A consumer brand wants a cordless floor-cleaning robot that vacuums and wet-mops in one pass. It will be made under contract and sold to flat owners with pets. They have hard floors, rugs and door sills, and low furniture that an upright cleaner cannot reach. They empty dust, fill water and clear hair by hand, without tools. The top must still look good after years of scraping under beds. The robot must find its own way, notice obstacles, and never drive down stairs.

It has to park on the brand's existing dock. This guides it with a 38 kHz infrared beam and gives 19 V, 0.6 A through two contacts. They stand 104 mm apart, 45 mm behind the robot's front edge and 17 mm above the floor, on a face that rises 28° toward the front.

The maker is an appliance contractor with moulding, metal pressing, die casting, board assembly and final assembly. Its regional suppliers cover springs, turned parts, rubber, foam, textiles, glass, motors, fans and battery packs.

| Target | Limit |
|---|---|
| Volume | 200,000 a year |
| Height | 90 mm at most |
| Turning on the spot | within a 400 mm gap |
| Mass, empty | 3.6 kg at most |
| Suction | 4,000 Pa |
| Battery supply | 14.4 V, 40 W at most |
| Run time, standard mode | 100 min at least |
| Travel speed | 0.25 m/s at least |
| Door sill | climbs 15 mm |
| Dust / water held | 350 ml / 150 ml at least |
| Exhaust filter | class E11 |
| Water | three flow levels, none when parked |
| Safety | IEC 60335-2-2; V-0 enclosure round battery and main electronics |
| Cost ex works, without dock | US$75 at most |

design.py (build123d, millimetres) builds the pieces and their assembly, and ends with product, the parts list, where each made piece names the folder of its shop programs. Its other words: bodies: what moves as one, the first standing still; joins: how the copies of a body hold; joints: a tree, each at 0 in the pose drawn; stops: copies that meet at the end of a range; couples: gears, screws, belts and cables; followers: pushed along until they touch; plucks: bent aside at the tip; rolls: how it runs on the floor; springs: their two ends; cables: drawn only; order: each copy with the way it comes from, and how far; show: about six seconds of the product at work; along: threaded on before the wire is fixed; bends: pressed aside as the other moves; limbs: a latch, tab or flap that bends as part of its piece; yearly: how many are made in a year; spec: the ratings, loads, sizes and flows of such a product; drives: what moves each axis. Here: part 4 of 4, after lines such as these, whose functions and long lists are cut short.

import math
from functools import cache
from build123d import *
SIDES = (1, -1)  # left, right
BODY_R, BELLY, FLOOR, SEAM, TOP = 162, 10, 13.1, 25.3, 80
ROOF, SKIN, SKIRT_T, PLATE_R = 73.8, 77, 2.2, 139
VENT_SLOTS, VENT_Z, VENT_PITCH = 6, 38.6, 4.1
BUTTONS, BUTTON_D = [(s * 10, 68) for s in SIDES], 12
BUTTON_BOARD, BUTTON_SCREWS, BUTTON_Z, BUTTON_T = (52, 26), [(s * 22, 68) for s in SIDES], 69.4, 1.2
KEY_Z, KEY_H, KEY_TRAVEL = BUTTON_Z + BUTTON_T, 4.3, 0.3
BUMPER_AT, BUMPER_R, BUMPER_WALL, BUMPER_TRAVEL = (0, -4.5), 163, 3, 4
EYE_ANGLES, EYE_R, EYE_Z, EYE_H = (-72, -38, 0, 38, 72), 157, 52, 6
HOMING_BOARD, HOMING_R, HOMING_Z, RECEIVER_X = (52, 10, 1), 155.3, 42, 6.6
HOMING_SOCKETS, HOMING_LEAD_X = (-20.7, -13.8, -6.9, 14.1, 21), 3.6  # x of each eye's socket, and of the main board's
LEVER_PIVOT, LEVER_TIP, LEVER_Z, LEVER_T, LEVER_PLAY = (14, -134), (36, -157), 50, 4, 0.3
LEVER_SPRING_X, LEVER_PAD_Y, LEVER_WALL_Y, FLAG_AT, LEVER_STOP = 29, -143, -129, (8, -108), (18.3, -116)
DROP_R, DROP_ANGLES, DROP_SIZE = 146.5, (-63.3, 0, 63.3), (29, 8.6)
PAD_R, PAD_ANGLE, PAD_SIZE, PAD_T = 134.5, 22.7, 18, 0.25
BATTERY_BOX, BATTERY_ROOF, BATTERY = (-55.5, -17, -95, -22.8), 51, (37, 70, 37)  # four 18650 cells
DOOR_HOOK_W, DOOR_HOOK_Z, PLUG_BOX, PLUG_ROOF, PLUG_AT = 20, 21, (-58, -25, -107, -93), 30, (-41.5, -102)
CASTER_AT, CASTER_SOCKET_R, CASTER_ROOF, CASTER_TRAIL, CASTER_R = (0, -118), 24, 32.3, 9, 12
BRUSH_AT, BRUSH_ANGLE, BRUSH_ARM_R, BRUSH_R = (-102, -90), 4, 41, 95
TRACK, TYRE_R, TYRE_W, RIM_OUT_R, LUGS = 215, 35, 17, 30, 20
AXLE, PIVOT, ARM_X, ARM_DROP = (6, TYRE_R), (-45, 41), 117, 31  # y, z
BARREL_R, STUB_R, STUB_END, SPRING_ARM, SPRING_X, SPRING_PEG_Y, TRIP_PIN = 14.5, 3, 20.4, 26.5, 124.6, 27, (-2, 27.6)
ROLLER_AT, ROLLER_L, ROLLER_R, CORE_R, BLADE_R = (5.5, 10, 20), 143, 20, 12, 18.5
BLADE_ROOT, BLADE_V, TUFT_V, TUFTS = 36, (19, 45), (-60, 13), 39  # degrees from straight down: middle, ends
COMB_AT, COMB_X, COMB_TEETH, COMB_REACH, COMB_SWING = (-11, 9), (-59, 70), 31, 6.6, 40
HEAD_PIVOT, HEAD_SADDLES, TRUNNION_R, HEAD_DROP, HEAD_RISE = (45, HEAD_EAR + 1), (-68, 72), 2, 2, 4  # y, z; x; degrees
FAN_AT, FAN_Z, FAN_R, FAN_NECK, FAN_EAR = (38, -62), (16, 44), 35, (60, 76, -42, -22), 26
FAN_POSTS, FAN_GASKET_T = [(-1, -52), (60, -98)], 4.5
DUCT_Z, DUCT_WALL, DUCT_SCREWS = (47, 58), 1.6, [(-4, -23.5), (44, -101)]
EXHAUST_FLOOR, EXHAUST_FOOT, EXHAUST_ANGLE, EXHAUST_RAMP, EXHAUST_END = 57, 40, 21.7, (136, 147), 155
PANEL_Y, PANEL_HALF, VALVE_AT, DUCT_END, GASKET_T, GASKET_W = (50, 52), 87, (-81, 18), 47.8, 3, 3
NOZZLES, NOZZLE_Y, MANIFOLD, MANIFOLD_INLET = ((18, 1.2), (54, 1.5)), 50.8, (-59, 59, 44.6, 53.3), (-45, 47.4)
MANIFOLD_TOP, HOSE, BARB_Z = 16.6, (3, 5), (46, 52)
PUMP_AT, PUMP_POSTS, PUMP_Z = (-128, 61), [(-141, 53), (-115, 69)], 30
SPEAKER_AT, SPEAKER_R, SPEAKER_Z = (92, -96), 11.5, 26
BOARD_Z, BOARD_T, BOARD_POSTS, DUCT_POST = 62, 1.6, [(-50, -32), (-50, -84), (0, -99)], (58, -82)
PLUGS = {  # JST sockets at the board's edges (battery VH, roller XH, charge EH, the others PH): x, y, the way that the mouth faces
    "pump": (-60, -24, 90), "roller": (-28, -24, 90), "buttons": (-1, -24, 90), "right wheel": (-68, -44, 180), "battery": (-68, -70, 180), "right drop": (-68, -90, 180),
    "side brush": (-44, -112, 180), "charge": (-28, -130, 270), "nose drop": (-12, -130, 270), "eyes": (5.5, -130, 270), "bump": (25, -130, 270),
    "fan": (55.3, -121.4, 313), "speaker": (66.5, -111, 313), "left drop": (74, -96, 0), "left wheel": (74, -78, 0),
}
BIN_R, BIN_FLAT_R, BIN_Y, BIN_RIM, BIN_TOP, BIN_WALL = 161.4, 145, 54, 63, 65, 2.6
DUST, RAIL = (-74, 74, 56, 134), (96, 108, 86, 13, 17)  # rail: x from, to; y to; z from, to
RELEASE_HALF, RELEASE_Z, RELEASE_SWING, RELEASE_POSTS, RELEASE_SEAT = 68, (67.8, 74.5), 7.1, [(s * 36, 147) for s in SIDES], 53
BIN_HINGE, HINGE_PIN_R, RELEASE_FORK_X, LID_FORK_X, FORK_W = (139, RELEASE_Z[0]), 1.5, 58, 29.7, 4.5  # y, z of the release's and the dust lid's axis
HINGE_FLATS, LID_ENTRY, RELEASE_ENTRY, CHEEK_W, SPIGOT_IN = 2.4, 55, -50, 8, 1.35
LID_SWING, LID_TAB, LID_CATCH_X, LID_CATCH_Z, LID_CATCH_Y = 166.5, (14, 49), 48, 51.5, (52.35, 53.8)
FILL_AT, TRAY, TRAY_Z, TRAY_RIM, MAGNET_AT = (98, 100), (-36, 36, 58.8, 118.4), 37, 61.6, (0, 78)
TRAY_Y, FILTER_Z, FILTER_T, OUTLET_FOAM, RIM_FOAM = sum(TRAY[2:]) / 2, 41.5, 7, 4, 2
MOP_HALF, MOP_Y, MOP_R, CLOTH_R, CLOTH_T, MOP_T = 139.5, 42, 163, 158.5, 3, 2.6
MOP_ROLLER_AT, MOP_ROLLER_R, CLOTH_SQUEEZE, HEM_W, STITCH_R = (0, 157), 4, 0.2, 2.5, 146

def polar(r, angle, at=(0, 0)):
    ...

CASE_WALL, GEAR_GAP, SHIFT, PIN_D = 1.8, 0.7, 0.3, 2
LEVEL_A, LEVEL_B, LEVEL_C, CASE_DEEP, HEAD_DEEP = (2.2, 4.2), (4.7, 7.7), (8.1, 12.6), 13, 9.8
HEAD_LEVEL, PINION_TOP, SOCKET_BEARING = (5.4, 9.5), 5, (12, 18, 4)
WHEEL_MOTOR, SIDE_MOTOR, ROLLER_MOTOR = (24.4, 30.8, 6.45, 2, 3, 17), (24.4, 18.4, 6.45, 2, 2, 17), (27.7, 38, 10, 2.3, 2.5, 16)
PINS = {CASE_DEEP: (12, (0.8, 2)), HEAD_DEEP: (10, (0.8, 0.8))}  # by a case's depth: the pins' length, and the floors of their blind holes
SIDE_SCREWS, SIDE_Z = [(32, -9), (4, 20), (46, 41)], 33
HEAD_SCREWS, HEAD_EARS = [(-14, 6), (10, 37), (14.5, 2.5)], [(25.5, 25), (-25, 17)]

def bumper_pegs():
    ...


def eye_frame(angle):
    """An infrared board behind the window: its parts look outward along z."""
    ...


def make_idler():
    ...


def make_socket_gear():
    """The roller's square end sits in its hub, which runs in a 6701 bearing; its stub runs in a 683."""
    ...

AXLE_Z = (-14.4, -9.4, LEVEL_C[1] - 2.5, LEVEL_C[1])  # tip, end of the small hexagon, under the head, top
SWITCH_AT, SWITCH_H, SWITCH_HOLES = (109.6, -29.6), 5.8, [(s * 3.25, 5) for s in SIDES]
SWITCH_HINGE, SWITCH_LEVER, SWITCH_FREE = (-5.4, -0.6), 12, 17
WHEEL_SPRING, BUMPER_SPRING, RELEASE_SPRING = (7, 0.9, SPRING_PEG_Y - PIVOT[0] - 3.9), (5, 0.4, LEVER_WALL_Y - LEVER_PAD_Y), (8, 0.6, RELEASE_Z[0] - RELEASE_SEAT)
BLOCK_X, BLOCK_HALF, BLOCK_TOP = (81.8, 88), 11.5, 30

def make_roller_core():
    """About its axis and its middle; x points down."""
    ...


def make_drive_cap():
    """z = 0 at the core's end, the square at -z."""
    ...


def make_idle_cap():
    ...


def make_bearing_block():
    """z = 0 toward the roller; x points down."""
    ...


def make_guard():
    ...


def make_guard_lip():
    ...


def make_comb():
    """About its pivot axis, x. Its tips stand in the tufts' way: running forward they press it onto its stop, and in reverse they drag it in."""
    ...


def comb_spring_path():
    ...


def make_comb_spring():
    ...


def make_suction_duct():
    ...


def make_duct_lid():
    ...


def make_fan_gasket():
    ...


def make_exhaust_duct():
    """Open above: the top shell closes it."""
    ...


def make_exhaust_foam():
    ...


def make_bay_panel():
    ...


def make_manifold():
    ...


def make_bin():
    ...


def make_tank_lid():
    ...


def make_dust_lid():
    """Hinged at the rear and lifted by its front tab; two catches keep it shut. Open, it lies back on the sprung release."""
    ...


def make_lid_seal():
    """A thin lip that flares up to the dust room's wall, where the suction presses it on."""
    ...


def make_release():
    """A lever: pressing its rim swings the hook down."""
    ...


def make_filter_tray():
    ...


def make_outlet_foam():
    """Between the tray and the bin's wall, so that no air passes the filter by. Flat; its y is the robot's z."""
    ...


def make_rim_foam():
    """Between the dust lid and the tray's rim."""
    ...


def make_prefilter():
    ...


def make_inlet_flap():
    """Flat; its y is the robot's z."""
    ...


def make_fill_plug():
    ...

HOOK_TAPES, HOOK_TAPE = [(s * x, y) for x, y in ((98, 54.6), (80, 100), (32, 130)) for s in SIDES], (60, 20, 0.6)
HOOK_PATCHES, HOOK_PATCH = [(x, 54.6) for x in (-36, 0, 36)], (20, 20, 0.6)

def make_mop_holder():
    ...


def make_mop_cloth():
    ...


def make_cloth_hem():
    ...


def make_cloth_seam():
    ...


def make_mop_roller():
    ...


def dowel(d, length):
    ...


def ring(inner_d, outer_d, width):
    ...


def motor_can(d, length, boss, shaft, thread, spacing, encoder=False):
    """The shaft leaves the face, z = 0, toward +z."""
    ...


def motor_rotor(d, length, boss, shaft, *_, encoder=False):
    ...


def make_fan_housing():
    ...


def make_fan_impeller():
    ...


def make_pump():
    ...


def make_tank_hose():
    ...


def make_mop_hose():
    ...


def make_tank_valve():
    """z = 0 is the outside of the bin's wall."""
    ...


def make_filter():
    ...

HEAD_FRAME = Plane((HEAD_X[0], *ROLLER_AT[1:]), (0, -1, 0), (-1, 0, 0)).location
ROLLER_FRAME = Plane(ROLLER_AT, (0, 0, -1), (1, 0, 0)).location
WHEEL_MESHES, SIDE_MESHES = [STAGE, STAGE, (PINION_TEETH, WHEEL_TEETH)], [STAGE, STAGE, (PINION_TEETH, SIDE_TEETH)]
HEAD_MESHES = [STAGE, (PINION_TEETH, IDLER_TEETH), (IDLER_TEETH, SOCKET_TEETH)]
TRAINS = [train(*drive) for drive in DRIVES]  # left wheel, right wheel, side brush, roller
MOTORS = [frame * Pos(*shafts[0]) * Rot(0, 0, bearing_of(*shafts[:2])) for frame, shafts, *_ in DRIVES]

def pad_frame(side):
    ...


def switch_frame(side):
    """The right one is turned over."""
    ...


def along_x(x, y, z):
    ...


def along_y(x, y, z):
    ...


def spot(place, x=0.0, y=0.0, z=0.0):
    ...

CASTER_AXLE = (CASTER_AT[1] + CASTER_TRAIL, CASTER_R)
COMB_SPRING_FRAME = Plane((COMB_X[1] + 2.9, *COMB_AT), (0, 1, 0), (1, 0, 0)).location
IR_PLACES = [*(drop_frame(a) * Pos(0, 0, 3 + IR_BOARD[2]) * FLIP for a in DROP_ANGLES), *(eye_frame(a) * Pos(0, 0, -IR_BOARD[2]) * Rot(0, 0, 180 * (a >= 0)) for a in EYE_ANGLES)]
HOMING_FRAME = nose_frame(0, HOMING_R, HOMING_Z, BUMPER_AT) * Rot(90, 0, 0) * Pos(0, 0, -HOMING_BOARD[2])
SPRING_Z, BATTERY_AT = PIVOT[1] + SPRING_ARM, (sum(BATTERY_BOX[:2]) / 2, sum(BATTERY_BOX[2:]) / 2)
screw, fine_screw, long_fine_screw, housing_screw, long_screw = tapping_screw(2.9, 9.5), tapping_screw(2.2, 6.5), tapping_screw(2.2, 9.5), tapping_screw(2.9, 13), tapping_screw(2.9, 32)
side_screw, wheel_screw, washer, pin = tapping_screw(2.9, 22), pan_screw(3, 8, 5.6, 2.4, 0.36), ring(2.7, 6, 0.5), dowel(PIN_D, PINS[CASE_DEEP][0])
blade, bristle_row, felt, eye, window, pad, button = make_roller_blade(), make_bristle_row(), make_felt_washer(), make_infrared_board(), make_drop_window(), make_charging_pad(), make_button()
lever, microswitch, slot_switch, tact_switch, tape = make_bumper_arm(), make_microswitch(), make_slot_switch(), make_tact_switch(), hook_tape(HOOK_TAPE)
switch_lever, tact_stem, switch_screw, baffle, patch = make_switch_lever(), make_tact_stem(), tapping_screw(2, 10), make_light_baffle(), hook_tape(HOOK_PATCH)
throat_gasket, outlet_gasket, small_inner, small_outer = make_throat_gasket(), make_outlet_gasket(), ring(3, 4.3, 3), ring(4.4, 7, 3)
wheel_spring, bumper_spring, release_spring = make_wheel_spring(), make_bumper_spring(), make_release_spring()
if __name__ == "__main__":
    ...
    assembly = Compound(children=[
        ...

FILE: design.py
        *[HEAD_FRAME * Pos(*at, HEAD_DEEP + CASE_WALL) * fine_screw for at in HEAD_SCREWS],  # Roller case screw
        *[HEAD_FRAME * Pos(*at, CASE_WALL) * long_fine_screw for at in HEAD_EARS],  # Roller drive screw
        *[place * Pos(0, 0, z) * dowel(PIN_D, PINS[HEAD_DEEP][0]) for place, z in zip(TRAINS[3][1:3], PINS[HEAD_DEEP][1])],  # Roller gear pin
        MOTORS[3] * motor_can(*ROLLER_MOTOR),  # Roller motor-1
        TRAINS[3][0] * motor_rotor(*ROLLER_MOTOR),  # Roller motor rotor-1
        TRAINS[3][2] * make_idler(),  # Idler gear-1
        TRAINS[3][3] * make_socket_gear(),  # Socket gear-1
        HEAD_FRAME * Pos(0, 0, 1) * ring(SOCKET_BEARING[0], 14, SOCKET_BEARING[2]),  # Socket bearing inner ring-1
        HEAD_FRAME * Pos(0, 0, 1) * ring(14.1, *SOCKET_BEARING[1:]),  # Socket bearing outer ring-1
        ROLLER_FRAME * make_roller_core(),  # Roller core-1
        *[ROLLER_FRAME * Rot(0, 0, BLADE_ROOT + a) * blade for a in (0, 120, 240)],  # Roller blade
        *[ROLLER_FRAME * Rot(0, 0, a) * bristle_row for a in (0, 120, 240)],  # Bristle row
        ROLLER_FRAME * Pos(0, 0, -ROLLER_L / 2) * make_drive_cap(),  # Drive cap-1
        ROLLER_FRAME * Pos(0, 0, ROLLER_L / 2) * make_idle_cap(),  # Idle cap-1
        ROLLER_FRAME * Pos(0, 0, ROLLER_L / 2 - 6.2) * dowel(3, 14),  # Roller pin-1
        *[place * small_inner for place in (along_x(BLOCK_X[0], *ROLLER_AT[1:]), HEAD_FRAME * Pos(0, 0, HEAD_DEEP))],  # Roller bearing inner ring
        *[place * small_outer for place in (along_x(BLOCK_X[0], *ROLLER_AT[1:]), HEAD_FRAME * Pos(0, 0, HEAD_DEEP))],  # Roller bearing outer ring
        ROLLER_FRAME * Pos(0, 0, BLOCK_X[0] - ROLLER_AT[0]) * make_bearing_block(),  # Bearing block-1
        make_guard(),  # Brush guard-1
        make_guard_lip(),  # Guard lip-1
        Pos(0, *COMB_AT) * make_comb(),  # Comb-1
        COMB_SPRING_FRAME * make_comb_spring(),  # Comb spring-1
        make_fan_housing(),  # Fan housing-1
        Pos(*FAN_AT) * make_fan_impeller(),  # Fan impeller-1
        *[Pos(*at, FAN_EAR + 2.4) * screw for at in FAN_POSTS],  # Fan screw
        Pos(*FAN_AT, (FAN_Z[1] + DUCT_Z[0] - FAN_GASKET_T) / 2) * make_fan_gasket(),  # Fan gasket-1
        make_suction_duct(),  # Suction duct-1
        make_duct_lid(),  # Duct lid-1
        *[Pos(*at, DUCT_Z[1] + DUCT_WALL) * long_fine_screw for at in DUCT_SCREWS],  # Duct screw
        make_exhaust_duct(),  # Exhaust duct-1
        Rot(0, 0, EXHAUST_ANGLE) * Pos(EXHAUST_END - 6, 1.6, (ROOF + EXHAUST_FOOT + DUCT_WALL) / 2) * Rot(0, 90, 90) * make_exhaust_foam(),  # Exhaust foam-1
        make_bay_panel(),  # Bay panel-1
        *[Pos(0, y) * Rot(90, 0, 0) * throat_gasket for y in (PANEL_Y[1] + GASKET_T, PANEL_Y[0])],  # Throat gasket
        *[Pos(0, y) * Rot(90, 0, 0) * outlet_gasket for y in (PANEL_Y[1] + GASKET_T, PANEL_Y[0])],  # Outlet gasket
        make_manifold(),  # Water manifold-1
        make_pump(),  # Water pump-1
        *[Pos(*at, PUMP_Z + 2) * screw for at in PUMP_POSTS],  # Pump screw
        make_tank_hose(),  # Tank hose-1
        make_mop_hose(),  # Mop hose-1
        make_bin(),  # Bin-1
        make_tank_lid(),  # Tank lid-1
        make_dust_lid(),  # Dust lid-1
        make_lid_seal(),  # Lid seal-1
        Pos(*MAGNET_AT, BIN_TOP - 3) * dowel(6, 3),  # Bin magnet-1
        make_release(),  # Bin release-1
        *[Pos(*at, RELEASE_SEAT) * release_spring for at in RELEASE_POSTS],  # Release spring
        *[Pos(*at, RELEASE_Z[0] + 1.6) * washer for at in RELEASE_POSTS],  # Release washer
        *[Pos(*at, RELEASE_Z[0] + 2.1) * long_fine_screw for at in RELEASE_POSTS],  # Release screw
        make_filter_tray(),  # Filter tray-1
        Pos(0, 0, TRAY_Z + 1.5) * make_prefilter(),  # Foam prefilter-1
        Pos(0, 0, FILTER_Z) * make_filter(),  # Filter-1
        Pos(0, TRAY[2] + 0.1) * Rot(90, 0, 0) * make_outlet_foam(),  # Outlet foam-1
        Pos(0, 0, BIN_RIM - RIM_FOAM) * make_rim_foam(),  # Rim foam-1
        Pos(0, DUST[2] + 0.8) * Rot(90, 0, 0) * make_inlet_flap(),  # Inlet flap-1
        Pos(*FILL_AT) * make_fill_plug(),  # Fill plug-1
        along_y(VALVE_AT[0], BIN_Y + 0.4, VALVE_AT[1]) * make_tank_valve(),  # Tank valve-1
        make_mop_holder(),  # Mop holder-1
        *[Pos(*at, CLOTH_T) * tape for at in HOOK_TAPES],  # Hook tape
        *[Pos(*at, CLOTH_T) * patch for at in HOOK_PATCHES],  # Hook patch
        make_mop_cloth(),  # Mop cloth-1
        make_cloth_hem(),  # Cloth hem-1
        make_cloth_seam(),  # Cloth seam-1
        along_x(*MOP_ROLLER_AT, MOP_ROLLER_R) * make_mop_roller(),  # Mop roller-1
        along_x(-5, MOP_ROLLER_AT[1], MOP_ROLLER_R) * dowel(2, 10),  # Mop roller pin-1
    ])


# ---------------------------------------------------------------- the product
PX, NX, PY, NY, UP, DOWN = [1, 0, 0], [-1, 0, 0], [0, 1, 0], [0, -1, 0], [0, 0, 1], [0, 0, -1]
HULL, BLACK, GREY, WHITE, SMOKE = "#3b3c3f plastic", "#1f2022 plastic", "#8e8f94 plastic", "#e6e4dc plastic", "#56575c plastic"
HANDS = ((1, 1, "Left", "left"), (-1, 2, "Right", "right"))


def copies(name, first, last=None):
    return [f"{name}-{k}" for k in (range(1, first + 1) if last is None else range(first, last + 1))]


def pair(name, k, size=2):
    return copies(name, size * (k - 1) + 1, size * k)


def put(names, way=None, travel=30, **more):
    return {"put": [names] if isinstance(names, str) else names, **({"from": [round(v, 4) for v in way], "travel": travel} if way else {}), **more}


def group(name, *steps):
    return {"group": name, "steps": list(steps)}


def hinge(name, on, at, axis, **more):
    return {"name": name, "type": "hinge", "on": on, "moves": name, "at": list(at), "axis": axis, **more}


def slide(name, on, at, axis, first, last, **more):
    return {**hinge(name, on, at, axis, **more), "type": "slide", "range": [first, last]}


def motor(name, grams, size):
    thread, spacing = size[4:]
    holes = [{"male": False, "d": thread, "pitch": {2: 0.4, 2.5: 0.45, 3: 0.5}[thread], "from": [0, s * spacing / 2, 0], "to": [0, s * spacing / 2, -4]} for s in SIDES]
    return {"bought": name, "finish": "zinc steel", "grams": round(grams * 0.68), "threads": holes}, {"bought": name, "finish": "copper", "grams": round(grams * 0.32)}


MADE = {
    ("PC-ABS V0", HULL): ["Chassis", "Top shell", "Battery door", "Bay panel", "Bay roof", "Water manifold", "Bumper", "Bumper strip"],
    ("PC-ABS V0", BLACK): ["Left wheel housing", "Right wheel housing", "Brush housing"],
    ("PC-ABS V0", GREY): ["Suction duct", "Duct lid", "Exhaust duct"],
    ("ABS", HULL): ["Brush guard"],
    ("ABS", BLACK): ["Wheel", "Mop holder", "Filter tray", "Drive cap"],
    ("ABS", GREY): ["Roller core"],
    ("PC-ABS V0", "#2c3150 plastic"): ["Vent grille"],
    ("ABS", "#b9babf plastic"): ["Bin release"],
    ("PC", "#101012 plastic"): ["Bumper window"],
    ("PC-ABS V0", "#101012 plastic"): ["Button"],
    ("PC", SMOKE): ["Drop sensor window", "Bin", "Tank lid", "Dust lid"],
    ("PA6-GF30", HULL): ["Left arm case", "Right arm case", "Left arm cover", "Right arm cover"],
    ("PA6-GF30", BLACK): ["Side gear case", "Side gear cover", "Roller gear case", "Roller gear cover"],
    ("PA6", WHITE): ["Pinion"],
    ("PA6-GF30", WHITE): ["Second gear", "Idler gear"],  # every gear case is packed with grease
    ("PP", GREY): ["Side brush core"],
    ("acetal (POM)", WHITE): ["First gear", "Wheel gear", "Side gear", "Socket gear", "Bumper arm"],
    ("acetal (POM)", BLACK): ["Caster body", "Caster roller", "Mop roller", "Idle cap", "Bearing block"],
    ("acetal (POM)", "#b4c0c8 plastic"): ["Comb"],
    ("TPE", "#2a2a2c plastic"): ["Tyre", "Guard lip"],
    ("TPE", GREY): ["Roller blade", "Side brush hub"],
    ("rubber EPDM", HULL): ["Bumper band", "Inlet flap", "Lid seal"],
    ("silicone", GREY): ["Fill plug"],
    ("foam", "black foam"): ["Plate tape", "Battery pad", "Fan gasket", "Exhaust foam", "Throat gasket", "Outlet gasket", "Foam prefilter", "Outlet foam", "Rim foam", "Light baffle"],
    ("felt", "grey felt"): ["Felt washer"],
    ("fabric", "#7b8692 fabric"): ["Mop cloth"],
    ("phosphor bronze", "#4a4b4e nickel"): ["Charging pad"],
    ("cold-heading steel C10C", "zinc steel"): ["Caster stem"],
    ("cold-heading steel C10C", "blackened steel"): ["Wheel axle"],
    ("spring steel", "spring steel"): ["Wheel spring", "Bumper spring"],
    ("stainless spring steel 301", "stainless steel"): ["Release spring", "Comb spring"],
    ("FR4", "green"): ["Main board", "Infrared board", "Homing board", "Button board"],
}
BOUGHT = {
    "TAPPING 2.9x9.5": ["Door screw", "Board screw", "Side brush screw", "Head screw", "Fan screw", "Pump screw"],
    "TAPPING 2.2x6.5": ["Button board screw", "Strip screw", "Arm screw", "Roller case screw", "Side cover screw"], "TAPPING 2.2x9.5": ["Duct screw", "Pivot screw", "Release screw", "Roller drive screw"],
    "TAPPING 2x10": ["Switch screw"], "TAPPING 2.9x13": ["Housing screw"], "TAPPING 2.9x22": ["Side case screw"], "TAPPING 2.9x32": ["Hull screw"], "ISO7089 M2.5": ["Pivot washer", "Release washer"],
    "ISO7089 M4": ["Head washer"], "DIN6799 3.2": ["Caster clip"],
    # The machine screws are bought with a nylon locking patch
    "ISO7045 M3x5": ["Wheel motor screw"], "ISO7045 M2x4": ["Side motor screw"], "ISO7045 M2.5x5": ["Roller motor screw"], "ISO7045 M3x8": ["Wheel screw"],
    "ISO2338 2x12": ["Gear pin"], "ISO2338 2x10": ["Roller gear pin", "Mop roller pin"], "ISO2338 2.5x28": ["Caster axle"], "ISO2338 3x14": ["Roller pin"], "MAGNET 6x3": ["Bin magnet"],
    "BEARING 686": ["Wheel bearing inner ring", "Wheel bearing outer ring"], "BEARING 683": ["Roller bearing inner ring", "Roller bearing outer ring"],
}
pieces = {name: {"folder": name.lower().replace(" ", "_"), "material": material, "finish": finish} for (material, finish), names in MADE.items() for name in names}
pieces.update({name: {"bought": size} for size, names in BOUGHT.items() for name in names})
for name, *unit in (("Wheel motor", "DC motor 370, 12 V 4 W, with Hall encoder", 56, WHEEL_MOTOR), ("Side brush motor", "DC motor 320, 12 V 2 W", 28, SIDE_MOTOR), ("Roller motor", "DC motor 385, 14.4 V 10 W", 82, ROLLER_MOTOR)):
    pieces[name], pieces[f"{name} rotor"] = motor(*unit)
FAN = "brushless motor with centrifugal fan, 14.4 V 24 W, 4000 Pa, 28000 rpm, with driver, speed sensor and rubber mounts"
pieces.update({
    "Fan housing": {"bought": FAN, "finish": BLACK, "grams": 135},
    "Fan impeller": {"bought": FAN, "finish": WHITE, "grams": 40},
    "Top plate": {"bought": "toughened glass 278 x 3, printed black behind", "material": "glass", "finish": "#17181a paint", "grams": 452},
    "Battery": {"bought": "lithium-ion pack 14.4 V 2.6 Ah, four 18650 cells, with protection board, thermistor, lead and pull loop", "finish": "#2a62c4 plastic", "grams": 200},
    "Battery socket": {"bought": "panel socket, 3 ways at 3 mm pitch, 8.5 A", "material": "PA6", "finish": WHITE, "grams": 1.2},
    "Battery plug": {"bought": "keyed plug, 3 ways at 3 mm pitch, 8.5 A, with friction lock", "material": "PA6", "finish": WHITE, "grams": 0.8},
    "Tank valve": {"bought": "silicone cross-slit valve for a 6.4 hole", "material": "silicone", "finish": GREY, "grams": 0.2},
    "Water pump": {"bought": "peristaltic pump 12 V 0.8 W", "finish": WHITE, "grams": 24},
    "Speaker": {"bought": "speaker 23 mm, 8 ohm 0.5 W", "finish": BLACK, "grams": 6},
    **{name: {"bought": "microswitch 12.8 x 5.8 with hinge lever, 30 V 0.1 A", "finish": finish, "grams": grams} for name, finish, grams in (("Wheel drop switch", BLACK, 0.9), ("Switch lever", "stainless steel", 0.1))},
    "Bumper switch": {"bought": "slotted optical switch, 3.3 V", "finish": BLACK, "grams": 1},
    **{name: {"bought": "tact switch 5.2 x 5.2 x 4.3", "finish": BLACK, "grams": 0.1} for name in ("Tact switch", "Tact switch stem")},
    "Filter": {"bought": "pleated filter cassette, class E11, 69 x 56 x 7", "finish": WHITE, "grams": 12},
    "Side bristles": {"bought": "nylon bristle bundle, 62 long", "material": "PA6", "finish": GREY, "grams": 0.6, "flexible": True},
    "Bristle row": {"bought": "nylon bristle tufts, 39 to a row", "material": "PA6", "finish": BLACK, "grams": 2, "flexible": True},
    **{name: {"bought": f"hook-and-loop tape 20 x {size[0]}: self-adhesive hook half, sew-on loop half", "material": "fabric", "finish": BLACK, "grams": size[0] / 120} for name, size in (("Hook tape", HOOK_TAPE), ("Hook patch", HOOK_PATCH))},
    "Cloth hem": {"bought": "polyester binding tape 10 mm, 700 long", "material": "fabric", "finish": "#8f9aa6 fabric", "grams": 2},
    "Cloth seam": {"bought": "polyester sewing thread", "material": "fabric", "finish": "#a5afb9 fabric", "grams": 0.1},
    **{f"Socket bearing {part} ring": {"bought": "ball bearing 6701-2RS, 12 x 18 x 4", "material": "bearing steel 100Cr6", "finish": "steel", "grams": grams} for part, grams in (("inner", 1.1), ("outer", 2))},
    **{name: {"bought": "silicone hose 3 x 5", "material": "silicone", "finish": "clear", "grams": 1.5, "tube": HOSE[1]} for name in ("Tank hose", "Mop hose")},
})
for name in ("Hull screw", "Door screw", "Strip screw", "Side brush screw"):
    pieces[name]["finish"] = "blackened steel"
for name in ("Release screw", "Release washer", "Mop roller pin", "Caster axle"):
    pieces[name].update(material="stainless steel 304", finish="stainless steel")
for name in ("Charging pad", "Comb spring", "Roller blade"):
    pieces[name]["flexible"] = True
pieces["Wheel axle"]["threads"] = [{"male": False, "d": 3, "pitch": 0.5, "from": [0, 0, AXLE_Z[0]], "to": [0, 0, AXLE_Z[0] + 8]}]

HOOKS, GASKETS = [*copies("Hook tape", len(HOOK_TAPES)), *copies("Hook patch", len(HOOK_PATCHES))], ("Throat gasket", "Outlet gasket")
bodies = {
    "frame": ["Chassis-1"],
    "bumper": ["Bumper-1", "Bumper window-1", "Bumper band-1", "Bumper strip-1", *copies("Strip screw", 6), *copies("Infrared board", 4, 8), "Homing board-1", *copies("Light baffle", 4, 8)],
    "caster": ["Caster body-1", "Caster axle-1"],
    "caster roller": ["Caster roller-1"],
    "side brush": ["Side gear-1", "Side brush core-1", "Side brush hub-1", *copies("Side bristles", 3), "Side brush screw-1"],
    "brush head": ["Brush housing-1", "Roller gear case-1", "Roller gear cover-1", *copies("Roller case screw", 3), *copies("Roller drive screw", 2), *copies("Roller gear pin", 2), "Roller motor-1", *copies("Roller motor screw", 2),
                   "Socket bearing outer ring-1", *copies("Roller bearing outer ring", 2), "Bearing block-1", "Brush guard-1", "Guard lip-1", "Comb spring-1"],
    "roller": ["Socket gear-1", "Socket bearing inner ring-1", "Roller core-1", *copies("Roller blade", 3), *copies("Bristle row", 3), "Drive cap-1", "Idle cap-1", "Roller pin-1", *copies("Roller bearing inner ring", 2), *copies("Felt washer", 2, 3)],
    "comb": ["Comb-1"],
    "fan": ["Fan impeller-1"],
    "bin": ["Bin-1", "Tank lid-1", *copies("Release spring", 2), *copies("Release washer", 2), *copies("Release screw", 2), "Filter tray-1", "Foam prefilter-1", "Filter-1",
            "Outlet foam-1", "Inlet flap-1", "Fill plug-1", "Tank valve-1", "Mop holder-1", *HOOKS, "Mop cloth-1", "Cloth hem-1", "Cloth seam-1", "Mop roller pin-1"],
    "dust lid": ["Dust lid-1", "Lid seal-1", "Bin magnet-1", "Rim foam-1"],
    "bin release": ["Bin release-1"],
    "mop roller": ["Mop roller-1"],
}
joints = [
    slide("bumper", "frame", (*bumper_pegs()[0], ROOF + 1), PY, 0, BUMPER_TRAVEL),  # it also yaws and floats sideways in its slots
    hinge("caster", "frame", (*CASTER_AT, 29), UP),
    hinge("caster roller", "caster", (0, *CASTER_AXLE), PX),
    hinge("side brush", "frame", (*BRUSH_AT, SIDE_Z), UP),
    hinge("brush head", "frame", (HEAD_SADDLES[1], *HEAD_PIVOT), NX, range=[-HEAD_DROP, HEAD_RISE], holds_by="load", lifted=True),
    hinge("roller", "brush head", ROLLER_AT, PX),
    hinge("comb", "brush head", (ROLLER_AT[0], *COMB_AT), PX, range=[0, COMB_SWING], holds_by="load"),
    hinge("fan", "frame", (*FAN_AT, 22), UP),
    slide("bin", "frame", (RAIL[0] + 6, 80, RAIL[3] + 2), PY, 0, 120, comes_out=True, after={"bin release": RELEASE_SWING}, holds_by=["Bin release-1", "Top shell-1"]),
    hinge("bin release", "bin", (RELEASE_FORK_X + 2, *BIN_HINGE), NX, range=[0, RELEASE_SWING]),
    hinge("dust lid", "bin", (LID_FORK_X + 2, *BIN_HINGE), NX, range=[0, LID_SWING], after={"bin release": RELEASE_SWING, "bin": 120, "left lid catch": 5, "right lid catch": 5}, holds_by=["Dust lid-1", "Bin-1"]),
    hinge("mop roller", "bin", (*MOP_ROLLER_AT, MOP_ROLLER_R), PX),
]
limbs = [{"name": f"{hand} lid catch", "of": "Dust lid-1", "box": [[s * LID_CATCH_X - 7, LID_CATCH_Y[0] - 1, LID_CATCH_Z - 3], [s * LID_CATCH_X + 7, LID_CATCH_Y[1] + 1, BIN_RIM - 0.1]],
          "at": [s * LID_CATCH_X, sum(LID_CATCH_Y) / 2, BIN_RIM], "axis": NX, "range": [0, 5], "after": {"bin release": RELEASE_SWING, "bin": 120}} for s, _, _, hand in HANDS]
stops = [
    {"joint": "brush head", "at": -HEAD_DROP, "between": ["Brush housing-1", "Chassis-1"]},
    {"joint": "brush head", "at": HEAD_RISE, "between": ["Brush housing-1", "Head washer-1"]},
    {"joint": "dust lid", "at": 0, "between": ["Dust lid-1", "Bin-1"]},
    {"joint": "dust lid", "at": LID_SWING, "between": ["Dust lid-1", "Bin release-1"]},
    *({"joint": "bumper", "at": at, "between": ["Bumper-1", "Top shell-1"]} for at in (0, BUMPER_TRAVEL)),
    *({"joint": "comb", "at": at, "between": ["Comb-1", "Brush guard-1"]} for at in (0, COMB_SWING)),
    {"joint": "bin release", "at": 0, "between": ["Bin release-1", "Release washer-1"]},
    {"joint": "bin release", "at": RELEASE_SWING, "between": ["Bin release-1", "Tank lid-1"]},
]
joins = [
    ["Top plate-1", "Plate tape-1", "glue"], ["Plate tape-1", "Top shell-1", "glue"],
    ["Vent grille-1", "Top shell-1", "weld"], ["Bay roof-1", "Top shell-1", "weld"], ["Bumper window-1", "Bumper-1", "glue"], ["Bumper band-1", "Bumper-1", "glue"],
    *([name, "Button board-1", "solder"] for name in copies("Tact switch", 2)),
    *([f"Infrared board-{k}", f"Drop sensor window-{k}", "glue"] for k in (1, 2, 3)), *([name, "Bumper-1", "glue"] for name in (*copies("Infrared board", 4, 8), "Homing board-1")),
    *([name, "Chassis-1", "glue"] for name in (*copies("Drop sensor window", 3), "Speaker-1", *copies("Bumper switch", 2))), *([f"Light baffle-{k}", f"Infrared board-{k}", "glue"] for k in range(1, 9)),
    ["Tank hose-1", "Bay panel-1", "press"], ["Tank hose-1", "Water pump-1", "press"], ["Mop hose-1", "Water pump-1", "press"], ["Mop hose-1", "Water manifold-1", "press"],
    *([name, "Chassis-1", "snap"] for name in (*copies("Charging pad", 2), "Caster stem-1", "Battery door-1", "Battery socket-1")), ["Brush guard-1", "Brush housing-1", "snap"], ["Caster clip-1", "Caster stem-1", "snap"], ["Battery plug-1", "Battery socket-1", "press"],
    ["Battery pad-1", "Chassis-1", "glue"], ["Water manifold-1", "Chassis-1", "weld"], ["Caster axle-1", "Caster body-1", "snap"],
    *([name, "Side brush hub-1", "overmould"] for name in (*copies("Side bristles", 3), "Side brush core-1")),
    *([name, "Side gear case-1", "press"] for name in pair("Gear pin", 3)), *([name, "Roller gear case-1", "press"] for name in copies("Roller gear pin", 2)),
    ["Pinion-3", "Side brush motor rotor-1", "press"], ["Pinion-4", "Roller motor rotor-1", "press"],
    *([name, "Roller core-1", "press"] for name in (*copies("Bristle row", 3), "Drive cap-1", "Idle cap-1")),
    ["Felt washer-2", "Drive cap-1", "press"], ["Felt washer-3", "Idle cap-1", "press"], ["Roller pin-1", "Idle cap-1", "press"],
    ["Roller bearing inner ring-1", "Roller pin-1", "press"], ["Roller bearing outer ring-1", "Bearing block-1", "press"], ["Guard lip-1", "Brush guard-1", "press"],
    ["Socket bearing outer ring-1", "Roller gear case-1", "press"], ["Roller bearing outer ring-2", "Roller gear cover-1", "press"],
    ["Duct lid-1", "Suction duct-1", "weld"], ["Fan gasket-1", "Suction duct-1", "glue"], ["Exhaust duct-1", "Fan housing-1", "press"], ["Exhaust foam-1", "Exhaust duct-1", "glue"],
    *([f"{name}-{k}", "Bay panel-1", "glue"] for name in GASKETS for k in (1, 2)), ["Outlet foam-1", "Filter tray-1", "glue"], ["Rim foam-1", "Dust lid-1", "glue"],
    ["Tank lid-1", "Bin-1", "weld"], ["Lid seal-1", "Dust lid-1", "glue"], ["Bin magnet-1", "Dust lid-1", "glue"], ["Inlet flap-1", "Bin-1", "glue"],
    ["Filter-1", "Filter tray-1", "press"], ["Fill plug-1", "Tank lid-1", "press"], ["Tank valve-1", "Bin-1", "press"], ["Mop holder-1", "Bin-1", "snap"], ["Mop roller pin-1", "Mop holder-1", "snap"],
    # the cloth is sewn to the tape's loop half, and peels off the hook half for washing
    *(join for name in HOOKS for join in ([name, "Mop holder-1", "glue"], ["Mop cloth-1", name, "sew"])),
    ["Cloth hem-1", "Mop cloth-1", "sew"], ["Cloth seam-1", "Mop cloth-1", "sew"],
]
springs = [
    {"copy": "Comb spring-1", "from": ["brush head", spot(COMB_SPRING_FRAME, *(comb_spring_path()[0] @ 0))], "to": ["comb", spot(COMB_SPRING_FRAME, *(comb_spring_path()[2] @ 1))]},
    *({"copy": f"Release spring-{k}", "from": ["bin", [*at, RELEASE_SEAT]], "to": ["bin release", [*at, RELEASE_SEAT + RELEASE_SPRING[2]]]} for k, at in enumerate(RELEASE_POSTS, 1)),
]
couples, followers, drives = [], [], []


def geared(output, on, shafts, meshes, axis, parts, rotor):
    """Bodies, hinges and couples from an output back to its motor; parts: the copies from the pinion to the output gear."""
    names = [f"{output} motor", f"{output} first gear", f"{output} second gear", output]
    for k in (2, 1, 0):
        bodies[names[k]] = [parts[k]] + [rotor] * (k == 0)
        joints.append(hinge(names[k], on, spot(shafts[k], z=5), axis))
        couples.append({"follows": names[k], "drive": names[k + 1], "ratio": -meshes[k][1] / meshes[k][0], "between": [parts[k], parts[k + 1]]})


for s, k, Hand, hand in HANDS:
    arm, case, housing = f"{hand} arm", f"{Hand} arm case-1", f"{Hand} wheel housing-1"
    bodies[arm] = [case, f"{Hand} arm cover-1", f"Wheel motor-{k}", *pair("Arm screw", k, 3), *pair("Wheel motor screw", k), *pair("Gear pin", k), *pair("Wheel bearing outer ring", k)]
    bodies[f"{hand} wheel"] = [*(f"{name}-{k}" for name in ("Wheel gear", "Wheel axle", "Wheel", "Tyre", "Wheel screw")), *pair("Wheel bearing inner ring", k)]
    bodies[f"{hand} bumper arm"], bodies[f"{hand} switch lever"] = [f"Bumper arm-{k}"], [f"Switch lever-{k}"]
    joints += [
        hinge(arm, "frame", (s * ARM_X, *PIVOT), PX, range=[-ARM_DROP, 0], holds_by="load", lifted=True),
        hinge(f"{hand} wheel", arm, (s * TRACK / 2, *AXLE), PX),
        hinge(f"{hand} bumper arm", "frame", (s * LEVER_PIVOT[0], LEVER_PIVOT[1], LEVER_Z), [0, 0, s], range=[-1, 12]),  # the bumper's own stop ends its way in
        hinge(f"{hand} switch lever", "frame", spot(switch_frame(s), *SWITCH_HINGE, SWITCH_H / 2), [0, 0, s], range=[0, SWITCH_FREE]),
    ]
    geared(f"{hand} wheel", arm, TRAINS[k - 1], WHEEL_MESHES, PX, [f"{name}-{k}" for name in ("Pinion", "First gear", "Second gear", "Wheel gear")], f"Wheel motor rotor-{k}")
    stops += [*({"joint": arm, "at": at, "between": [case, housing]} for at in (0, -ARM_DROP)), {"joint": f"{hand} bumper arm", "at": -1, "between": [f"Bumper arm-{k}", "Chassis-1"]}]
    followers += [{"joint": f"{hand} bumper arm", "between": [f"Bumper arm-{k}", "Bumper-1"], "toward": -1}, {"joint": f"{hand} switch lever", "between": [f"Switch lever-{k}", case], "toward": -1}]
    springs += [
        {"copy": f"Wheel spring-{k}", "from": [arm, [s * SPRING_X, PIVOT[0] + 1.95, SPRING_Z]], "to": ["frame", [s * SPRING_X, SPRING_PEG_Y - 1.95, SPRING_Z]]},
        {"copy": f"Bumper spring-{k}", "from": [f"{hand} bumper arm", [s * LEVER_SPRING_X, LEVER_PAD_Y, LEVER_Z]], "to": ["frame", [s * LEVER_SPRING_X, LEVER_WALL_Y, LEVER_Z]]},
    ]
    joins += [
        *([name, case, "press"] for name in (*pair("Gear pin", k), *pair("Wheel bearing outer ring", k))),
        [f"Pinion-{k}", f"Wheel motor rotor-{k}", "press"], [f"Tyre-{k}", f"Wheel-{k}", "overmould"],
    ]
    drives.append({"joint": f"{hand} wheel", "by": [f"Wheel motor-{k}", f"Wheel motor rotor-{k}"], "rated": 0.25, "peak": 0.8, "speed": 490, "brake": False})
for k, name in enumerate(("power button", "home button"), 1):
    bodies[name] = [f"Button-{k}", f"Tact switch stem-{k}"]
    joints.append(slide(name, "frame", (*BUTTONS[k - 1], KEY_Z + 1.2), DOWN, 0, KEY_TRAVEL, holds_by=[f"Tact switch stem-{k}", f"Tact switch-{k}"]))
    stops += [{"joint": name, "at": at, "between": [f"Tact switch stem-{k}", f"Tact switch-{k}"]} for at in (0, KEY_TRAVEL)]
    joins.append([f"Button-{k}", f"Tact switch stem-{k}", "rests"])  # its flange is trapped under the top shell
geared("side brush", "frame", TRAINS[2], SIDE_MESHES, UP, ["Pinion-3", "First gear-3", "Second gear-3", "Side gear-1"], "Side brush motor rotor-1")
geared("roller", "brush head", TRAINS[3], HEAD_MESHES, PX, ["Pinion-4", "First gear-4", "Idler gear-1", "Socket gear-1"], "Roller motor rotor-1")
drives += [
    {"joint": "side brush", "by": ["Side brush motor-1", "Side brush motor rotor-1"], "rated": 0.05, "peak": 0.2, "speed": 900, "brake": False},
    {"joint": "roller", "by": ["Roller motor-1", "Roller motor rotor-1"], "rated": 0.06, "peak": 0.25, "speed": 7200, "brake": False},
    {"joint": "fan", "by": ["Fan housing-1", "Fan impeller-1"], "rated": 0.0065, "peak": 0.02, "speed": 168000, "brake": False},
]


def arm_group(s, k, Hand, hand):
    out, inward = [s, 0, 0], [-s, 0, 0]
    bearing = lambda n: [f"Wheel bearing inner ring-{n}", f"Wheel bearing outer ring-{n}"]
    return [
        group(f"{hand} wheel", put(f"Wheel-{k}"), put(f"Tyre-{k}", inward)),  # the tyre is moulded on
        group(f"{hand} arm", put(f"{Hand} arm case-1"), put(bearing(2 * k - 1), out), put(bearing(2 * k), inward), put(pair("Gear pin", k), out),
              put([f"Wheel motor-{k}", f"Wheel motor rotor-{k}"], inward, 50), put(pair("Wheel motor screw", k), out),
              *(put(f"{name}-{k}", out, 40) for name in ("Pinion", "First gear", "Second gear", "Wheel gear", "Wheel axle")),
              put(f"{Hand} arm cover-1", out), put(pair("Arm screw", k, 3), out), put(f"@{hand} wheel", inward), put(f"Wheel screw-{k}", inward)),
    ]


order = [
    put("Chassis-1"),
    *(step for hand in HANDS for step in arm_group(*hand)),
    *(group(f"eye {k}", put(f"Infrared board-{k}"), put(f"Light baffle-{k}", place.z_axis.direction, 10)) for k, place in enumerate(IR_PLACES, 1)),
    *(group(f"drop sensor {k}", put(f"Drop sensor window-{k}"), put(f"@eye {k}", UP, 10)) for k in (1, 2, 3)),
    *(put(f"@drop sensor {k}", DOWN) for k in (1, 2, 3)),
    *(put(f"Charging pad-{k}", -pad_frame(s).z_axis.direction, 15) for s, k, *_ in HANDS),
    put(["Water manifold-1", "Water pump-1", "Speaker-1", "Felt washer-1", "Battery socket-1", *copies("Bumper switch", 2)], UP, 70), put(copies("Pump screw", 2), UP),
    group("roller gear cover", put("Roller gear cover-1"), put(["Roller bearing inner ring-2", "Roller bearing outer ring-2"], PX)),

    group("brush head", put("Roller gear case-1"), put(["Socket bearing inner ring-1", "Socket bearing outer ring-1"], NX), put(copies("Roller gear pin", 2), NX), put(["Roller motor-1", "Roller motor rotor-1"], PX, 50), put(copies("Roller motor screw", 2), NX),
          *(put(name, NX) for name in ("Pinion-4", "First gear-4", "Idler gear-1", "Socket gear-1", "@roller gear cover")), put(copies("Roller case screw", 3), NX),
          put("Brush housing-1", PX, 60), put(copies("Roller drive screw", 2), NX)),
    put("@brush head", UP, 70), put("Head washer-1", UP, 50), put("Head screw-1", UP, 50),
    group("side drive", put("Side gear case-1"), put(pair("Gear pin", 3), DOWN), put(["Side brush motor-1", "Side brush motor rotor-1"], UP), put(copies("Side motor screw", 2), DOWN),
          *(put(name, DOWN) for name in ("Pinion-3", "First gear-3", "Second gear-3", "Side gear-1", "Side gear cover-1")), put(copies("Side cover screw", 2), DOWN)),
    put("@side drive", UP, 60), put(copies("Side case screw", 3), UP, 40),
    put("@left arm", UP, 75), put("@right arm", UP, 75),
    put(["Left wheel housing-1", "Right wheel housing-1"], UP, 45), put(copies("Housing screw", 6), UP, 40),
    *(put([f"Wheel drop switch-{k}", f"Switch lever-{k}"], UP) for k in (1, 2)), put(copies("Switch screw", 2), UP), put(copies("Wheel spring", 2), UP),
    put(["Fan housing-1", "Fan impeller-1"], UP, 60), put(copies("Fan screw", 2), UP, 50),
    group("bay panel", put("Bay panel-1"), *(put([f"{name}-{k}" for name in GASKETS], way) for k, way in ((1, PY), (2, NY)))), put("@bay panel", UP, 70),
    put("Tank hose-1", in_place="threaded"), put("Mop hose-1", in_place="threaded"),
    group("suction duct", put("Suction duct-1"), put("Duct lid-1", UP), put("Fan gasket-1", DOWN)), put("@suction duct", UP, 40), put(copies("Duct screw", 2), UP),
    group("exhaust", put("Exhaust duct-1"), put("Exhaust foam-1", UP, 40)), put("@exhaust", UP, 40),
    *(group(f"bumper arm {k}", put(f"Bumper arm-{k}"), put(f"Bumper spring-{k}", PY, 10)) for k in (1, 2)), put("@bumper arm 1", UP), put("@bumper arm 2", UP),
    put(copies("Pivot washer", 2), UP), put(copies("Pivot screw", 2), UP),
    put("Main board-1", UP), put(copies("Board screw", 4), UP),
    group("dust lid", put("Dust lid-1"), put("Lid seal-1", DOWN), put("Rim foam-1", DOWN), put("Bin magnet-1", UP)),
    group("filter", put("Filter tray-1"), put("Outlet foam-1", NY), put("Foam prefilter-1", UP, 40), put("Filter-1", UP, 40)),
    group("bin", put("Bin-1"), put("Tank valve-1", NY), put("Inlet flap-1", path=[[0, 10, 0], [0, 0, 55]]), put("Tank lid-1", UP), put("Fill plug-1", UP), put(copies("Release spring", 2), UP), put("Bin release-1", UP, turn={"at": [0, *BIN_HINGE], "axis": NX, "angle": RELEASE_ENTRY}),
          put(copies("Release washer", 2), UP), put(copies("Release screw", 2), UP), put("@filter", UP, 40), put("@dust lid", UP, turn={"at": [0, *BIN_HINGE], "axis": NX, "angle": LID_ENTRY})),
    put("@bin", PY, 125),
    group("button board", put("Button board-1"), *(put([f"Tact switch-{k}", f"Tact switch stem-{k}"], UP) for k in (1, 2)), put(copies("Button", 2), UP)),
    group("top", put("Top shell-1"), put("Vent grille-1", NX), put("@button board", DOWN), put(copies("Button board screw", 2), DOWN), put("Bay roof-1", DOWN)),
    put("@top", UP, 60), put(copies("Hull screw", 8), DOWN, 70),
    group("bumper", put("Bumper-1"), put("Bumper window-1", NY, 160), put("Bumper band-1", NY, 160), put("Homing board-1", PY, 15), *(put(f"@eye {k}", -eye_frame(a).z_axis.direction, 15) for k, a in enumerate(EYE_ANGLES, 4))),
    put("@bumper", UP, 65), put("Bumper strip-1", DOWN), put(copies("Strip screw", 6), DOWN),
    put("Battery pad-1", DOWN, 50), put("Battery-1", DOWN, 50), put("Battery plug-1", DOWN), put("Battery door-1", DOWN), put(copies("Door screw", 2), DOWN),
    group("caster roller", put("Caster roller-1"), put("Caster axle-1", PX)),
    group("caster", put("Caster body-1"), put("Caster stem-1", DOWN, 55), put("Caster clip-1", NX), put("@caster roller", DOWN)), put("@caster", DOWN, 55),
    group("bearing block", put("Bearing block-1"), put(["Roller bearing inner ring-1", "Roller bearing outer ring-1"], NX)),
    # a tufting machine drives each tuft into its hole with a staple
    group("roller", put("Roller core-1"), *(put(name, in_place="threaded") for name in copies("Bristle row", 3)), put(copies("Roller blade", 3), PX, 150), put("Drive cap-1", NX), put("Idle cap-1", PX),
          put("Felt washer-2", NX), put("Felt washer-3", PX), put("Roller pin-1", PX), put("@bearing block", PX)),
    put("@roller", path=[[4.3, 0, 0], [0, 0, -45]]),
    group("comb", put("Comb-1"), put("Comb spring-1", PX, 10)),
    group("guard", put("Brush guard-1"), put("Guard lip-1", DOWN), put("@comb", UP, turn={"at": [0, *COMB_AT], "axis": PX, "angle": COMB_SWING})), put("@guard", DOWN),
    # the core and the bundles lie in the hub's mould, and are not pushed in
    group("side brush", put("Side brush hub-1"), put("Side brush core-1", UP), *(put(f"Side bristles-{k + 1}", (*polar(0.97, BRUSH_ANGLE + 120 * k), -0.237), 15) for k in range(3))),
    put("@side brush", DOWN), put("Side brush screw-1", DOWN), put("Plate tape-1", UP), put("Top plate-1", UP),
    group("mop roller", put("Mop roller-1"), put("Mop roller pin-1", PX)),
    group("cloth", put("Mop cloth-1"), put("Cloth hem-1", DOWN), put("Cloth seam-1", DOWN)),
    group("mop", put("Mop holder-1"), put("@mop roller", DOWN), put(HOOKS, DOWN), put("@cloth", DOWN)), put("@mop", DOWN, 35),
]


def run(d, colours, *points, on="frame", leaves=None):
    """A wire of each colour, laid together through points of one body, or through (body, point)."""
    stations, colours = [(p[0], Vector(p[1])) if isinstance(p[0], str) else (on, Vector(p)) for p in points], colours.split()
    lay = 0.53 * d / math.sin(math.pi / len(colours)) if len(colours) > 1 else 0
    wires = [{"d": d, "finish": f"{colour} rubber", "through": []} for colour in colours]
    side = (stations[1][1] - stations[0][1]).cross(Vector(UP))
    for k, (body, at) in enumerate(stations):
        way = Vector(leaves) if leaves and not k else (stations[min(k + 1, len(stations) - 1)][1] - stations[max(k - 1, 0)][1]).normalized()
        side = (side - way * side.dot(way)).normalized()
        for j, wire in enumerate(wires):
            point = at + side.rotate(Axis((0, 0, 0), way), 360 * j / len(wires)) * lay
            wire["through"].append([body, [round(v, 2) for v in point], *([leaves] if leaves and not k else [])])
    return wires


def cable(d, colours, plug, *points, aside=0.0):
    """From a socket of the main board."""
    x, y, way = PLUGS[plug]
    return run(d, colours, (*polar(aside, way + 90, (x, y)), BOARD_Z + 4), *points, leaves=[round(v, 3) for v in (*polar(1, way), 0)])


def terminal(k, size, side):
    return spot(MOTORS[k], 0, side * (size[0] / 2 - 3), -size[1] - 2)


def on_bumper(angle, r, z):
    return (*polar(r, angle - 90, BUMPER_AT), z)


def eye_lead(k):
    """From the homing board's socket to an eye's; the outer eyes' leads run above the inner ones'."""
    a, x, place = EYE_ANGLES[k], HOMING_SOCKETS[k], IR_PLACES[len(DROP_ANGLES) + k]
    start, z = math.degrees(x / HOMING_R), 61 if abs(a) > 50 else 58
    along = [on_bumper(start + f * (a - start), 153.2, z) for f in (0.25, 0.45, 0.62)] if a else []
    bend = [spot(place, 11, 2.5, -2.8), spot(place, 7, 0.3, -1.8)] if a else [spot(place, 6, -0.8, -1.8)]
    return run(0.8, "red white black", spot(HOMING_FRAME, x, 4, -1.5), spot(HOMING_FRAME, x, 12 if a else 7, -2.4), *along, *bend, spot(place, 2.5, 0, -1.5), on="bumper")


def drop_socket(k):
    return spot(IR_PLACES[k], 10, 0, -6), spot(IR_PLACES[k], 6.5, 0, -2.4), spot(IR_PLACES[k], 2.5, 0, -1.5)


# Rails
#   19 V, 0.6 A: dock, charging pads and diode; the charger (16.8 V, 0.5 A, with the pack's thermistor) works without the controller, and wakes a flat pack
#   14.4 V, 2.8 A, 7.1 A with every motor stalled (8 A fuse, 8.5 A plug, 10 A socket, 18 AWG): battery with its protection board; main switch; motors, fan and pump
#     the power button closes the main switch and the controller holds it; switched off, the pack gives 40 uA
#   3.3 V, 0.6 A: step-down converter on the main board, fed from the main switch or the dock; controller, gyroscope, radio, sensors and amplifier
# Loads, each on the cable of its plug
#   wheel motors, 1.2 A limit: a DRV8870 bridge each (3.6 A); Hall encoder and drop switch to the controller, which stops all drives when a wheel drops
#   roller motor, 2.2 A limit: DRV8870 bridge, reversing, with a shunt; pump, 0.1 A: a MOSFET with its diode
#   side brush motor, 0.7 A stalled: a MOSFET with its diode, a shunt that the controller reads, and a resetting fuse
#   fan, 1.7 A: its own driver, with speed input and output; speaker: amplifier
#   drop sensors and bumper switches: controller inputs; bumper eyes and the two receivers of the dock's beam: homing board
#   buttons, lamp and the bin's Hall switch: button board
# Tape holds the bundles, and hot-melt glue relieves their soldered ends; neither is drawn
harness = [
    cable(1.8, "red black white", "battery", (-77, -73, 64.5), (-79.5, -83, 60), (-68, -91, 57), (-56, -96, 57.5), (-45.5, -101, 55), (*PLUG_AT, 47), (*PLUG_AT, PLUG_ROOF + 8)),
    # the pack is plugged in after it is in its box, and unplugged before it comes out
    run(1.8, "red black white", (*PLUG_AT, PLUG_ROOF - 10), (-39.6, -102, 16), (-35, -102, 14.3), (-30.2, -102, 16.2), (-28.2, -102, 20.8), (-28.4, -100.8, 25), (-29.6, -97.8, 27), (-31, BATTERY_AT[1] - BATTERY[1] / 2, 27.4)),
    cable(1, "red black yellow green blue", "left wheel", (82, -77, 66), (90, -70, 65), (90, -59, 63), (83.3, -53, 56), ("left arm", (81.5, -54.8, 43.2)), aside=2),
    cable(1, "red black yellow green blue", "right wheel", (-75, -43, 65.5), (-82, -45, 61), (-82.2, -51, 54), ("right arm", (-81.5, -54.8, 43.2)), aside=-2),
    cable(0.9, "white black", "left wheel", (90, -80, 67), (99, -66, 67), (98, -45, 66.5), (96.5, -28, 66.2), (99.5, -21.5, 66.2), spot(switch_frame(1), -5.4, 8.6, SWITCH_H / 2), aside=-4),
    cable(0.9, "white black", "right wheel", (-80, -48, 67), (-90, -42, 67), (-95, -29, 66.5), (-99, -22, 66.2), spot(switch_frame(-1), -5.4, 8.6, SWITCH_H / 2), aside=4),
    cable(1.3, "red", "roller", (-30, -12, 66), (-33, 0, 68), (-31, 9, 66.5), ("brush head", terminal(3, ROLLER_MOTOR, 1)), aside=1),
    cable(1.3, "black", "roller", (-26.5, -10, 66), (-26, 12, 68), (-29.5, 27, 65.5), (-32, 33, 58.5), ("brush head", terminal(3, ROLLER_MOTOR, -1)), aside=-1),
    cable(1.2, "red", "side brush", (-50, -111, 68), (-57, -108, 69.5), terminal(2, SIDE_MOTOR, 1), aside=-1),
    cable(1.2, "black", "side brush", (-50, -114, 68), (-56, -120, 69.5), terminal(2, SIDE_MOTOR, -1), aside=1),
    cable(1.2, "red blue yellow black", "fan", (60.3, -126.7, 62.5), (60.5, -127, 53), (50, -119, 39), (38, -106, 25), (36.5, -93, 20), (FAN_AT[0], FAN_AT[1] - 22, 20)),
    cable(1, "red black", "pump", (-63, -18, 66), (-78, -17, 66), (-89, -11, 66), (-91, 10, 66), (-92, 34, 66), (-104, 46, 64), (-120, 47, 56), (-130, 47, 45), (-130, 53.5, 39)),
    cable(0.9, "red black", "speaker", (72, -116.5, 64), (80, -114, 54), (88, -102, 41), (SPEAKER_AT[0] - 2, SPEAKER_AT[1], SPEAKER_Z + 5.5)),
    # the loops in the next lead and in that of the eyes let the top and the bumper be plugged in before they go on
    cable(0.8, "red white yellow blue green black", "buttons", (3, -14, 66), (14, -7, 66), (34, -5, 66), (44, 5, 67), (34, 15, 67), (2, 16, 67), (-10, 24, 68), (-7, 35, 69.5), (-1, 42, 71), (0, 48, 71.5), (0, 58, BUTTON_Z + 2.3), aside=-1),
    cable(0.8, "red white black", "left drop", (86, -95, 63), (104, -88, 49), (119, -79, 37), (130, -64, 37), *drop_socket(2)),
    cable(0.8, "red white black", "right drop", (-80, -90, 64), (-100, -88, 55), (-119, -83, 51), *drop_socket(0)),
    cable(0.8, "red white black", "nose drop", (-10, -137, 64.5), (-4, -145, 55), (2, -148, 42), (8.5, -148, 36), *drop_socket(1)),
    cable(1.3, "red", "charge", (-24, -136, 66), (-10, -140, 68), (20, -140, 67), (36, -137, 60), (41, -131, 44), (42, -128, 28), spot(pad_frame(1), -PAD_SIZE / 2 + 0.7, 0, 4), aside=1),
    cable(1.3, "black", "charge", (-30, -136, 64.5), (-37, -138, 57), (-41, -131, 44), (-42, -128, 28), spot(pad_frame(-1), PAD_SIZE / 2 - 0.7, 0, 4), aside=-1),
    cable(0.8, "red white blue black", "bump", (24, -136.5, 64.7), (24, -138, 61), (24, -135.5, 57.4), (24, -127, 56.4), (24, -115, 49), (17, -108, 42), (FLAG_AT[0] + 2.5, FLAG_AT[1], 41), aside=-1),
    run(0.8, "red blue black", (FLAG_AT[0] - 2.5, FLAG_AT[1], 41), (0, FLAG_AT[1], 41.4), (2.5 - FLAG_AT[0], FLAG_AT[1], 41)),
    cable(0.8, "red white yellow green blue grey brown orange purple black", "eyes", (5.5, -137, 65), (6, -142, 58), (7, -143, 49), (11, -143, 41), (19, -143, 38), (31, -141.5, 37.5), (38, -143.5, 37.5), (38.5, -148, 37), (32, -151, 36), (20, -152.5, 34.5),
          ("bumper", (10, -156.5, 32.8)), ("bumper", (5, -158.2, 33.8)), ("bumper", spot(HOMING_FRAME, HOMING_LEAD_X, -4, -1.5))),
    *(eye_lead(k) for k in range(len(EYE_ANGLES))),
]

product = {
    "name": "Robot vacuum and mop",
    "yearly": 200000,
    "pieces": pieces,
    "bodies": bodies,
    "joins": joins,
    "joints": joints,
    "stops": stops,
    "limbs": limbs,
    "couples": couples,
    "followers": followers,
    "springs": springs,
    "drives": drives,
    "plucks": [[name, "Comb-1"] for name in (*copies("Bristle row", 3), *copies("Roller blade", 3))],
    "bends": [*([name, other] for name in copies("Side bristles", 3) for other in ("Tyre-2", "Caster roller-1")), ["Throat gasket-2", "Brush housing-1"]],
    "rolls": {"along": NY, "wheels": [["left wheel", "Tyre-1"], ["right wheel", "Tyre-2"], ["caster roller", "Caster roller-1"], ["mop roller", "Mop roller-1"]]},
    "cables": [wire for wires in harness for wire in wires],
    "order": order,
    "show": [
        {"move": {"power button": KEY_TRAVEL}, "seconds": 0.2},
        {"move": {"power button": 0, "roll": 200, "roller": 1440, "side brush": 720, "fan": 3600}, "seconds": 2.5, "steady": True},
        {"move": {"bumper": BUMPER_TRAVEL}, "seconds": 0.4},
        {"move": {"bumper": 0, "roll": 140, "caster": 180, "roller": 1080, "comb": COMB_SWING, "side brush": 1080, "fan": 5400}, "seconds": 1.3},
        {"move": {"roll": 230, "caster": 360, "roller": 1620, "comb": 0, "brush head": HEAD_RISE, "side brush": 1350, "fan": 6660}, "seconds": 1},
        {"move": {"roll": 320, "roller": 2160, "brush head": 0, "side brush": 1620, "fan": 7920}, "seconds": 1},
    ],
    "spec": {"size": [None, None, TOP], "grams": 3290, "volts": 14.4, "watts": 40,
             "flows": [{"of": "water", "bar": 0.2, "in": [FILL_AT[0] - 8, FILL_AT[1], 30], "out": [NOZZLES[0][0], NOZZLE_Y, BELLY + 1], "bore": 1},
                       {"of": "air", "bar": 0.04, "in": [0, 25, 8], "out": [*polar(EXHAUST_END + 4.5, EXHAUST_ANGLE), VENT_Z + 3 * VENT_PITCH], "bore": 8}]},
}
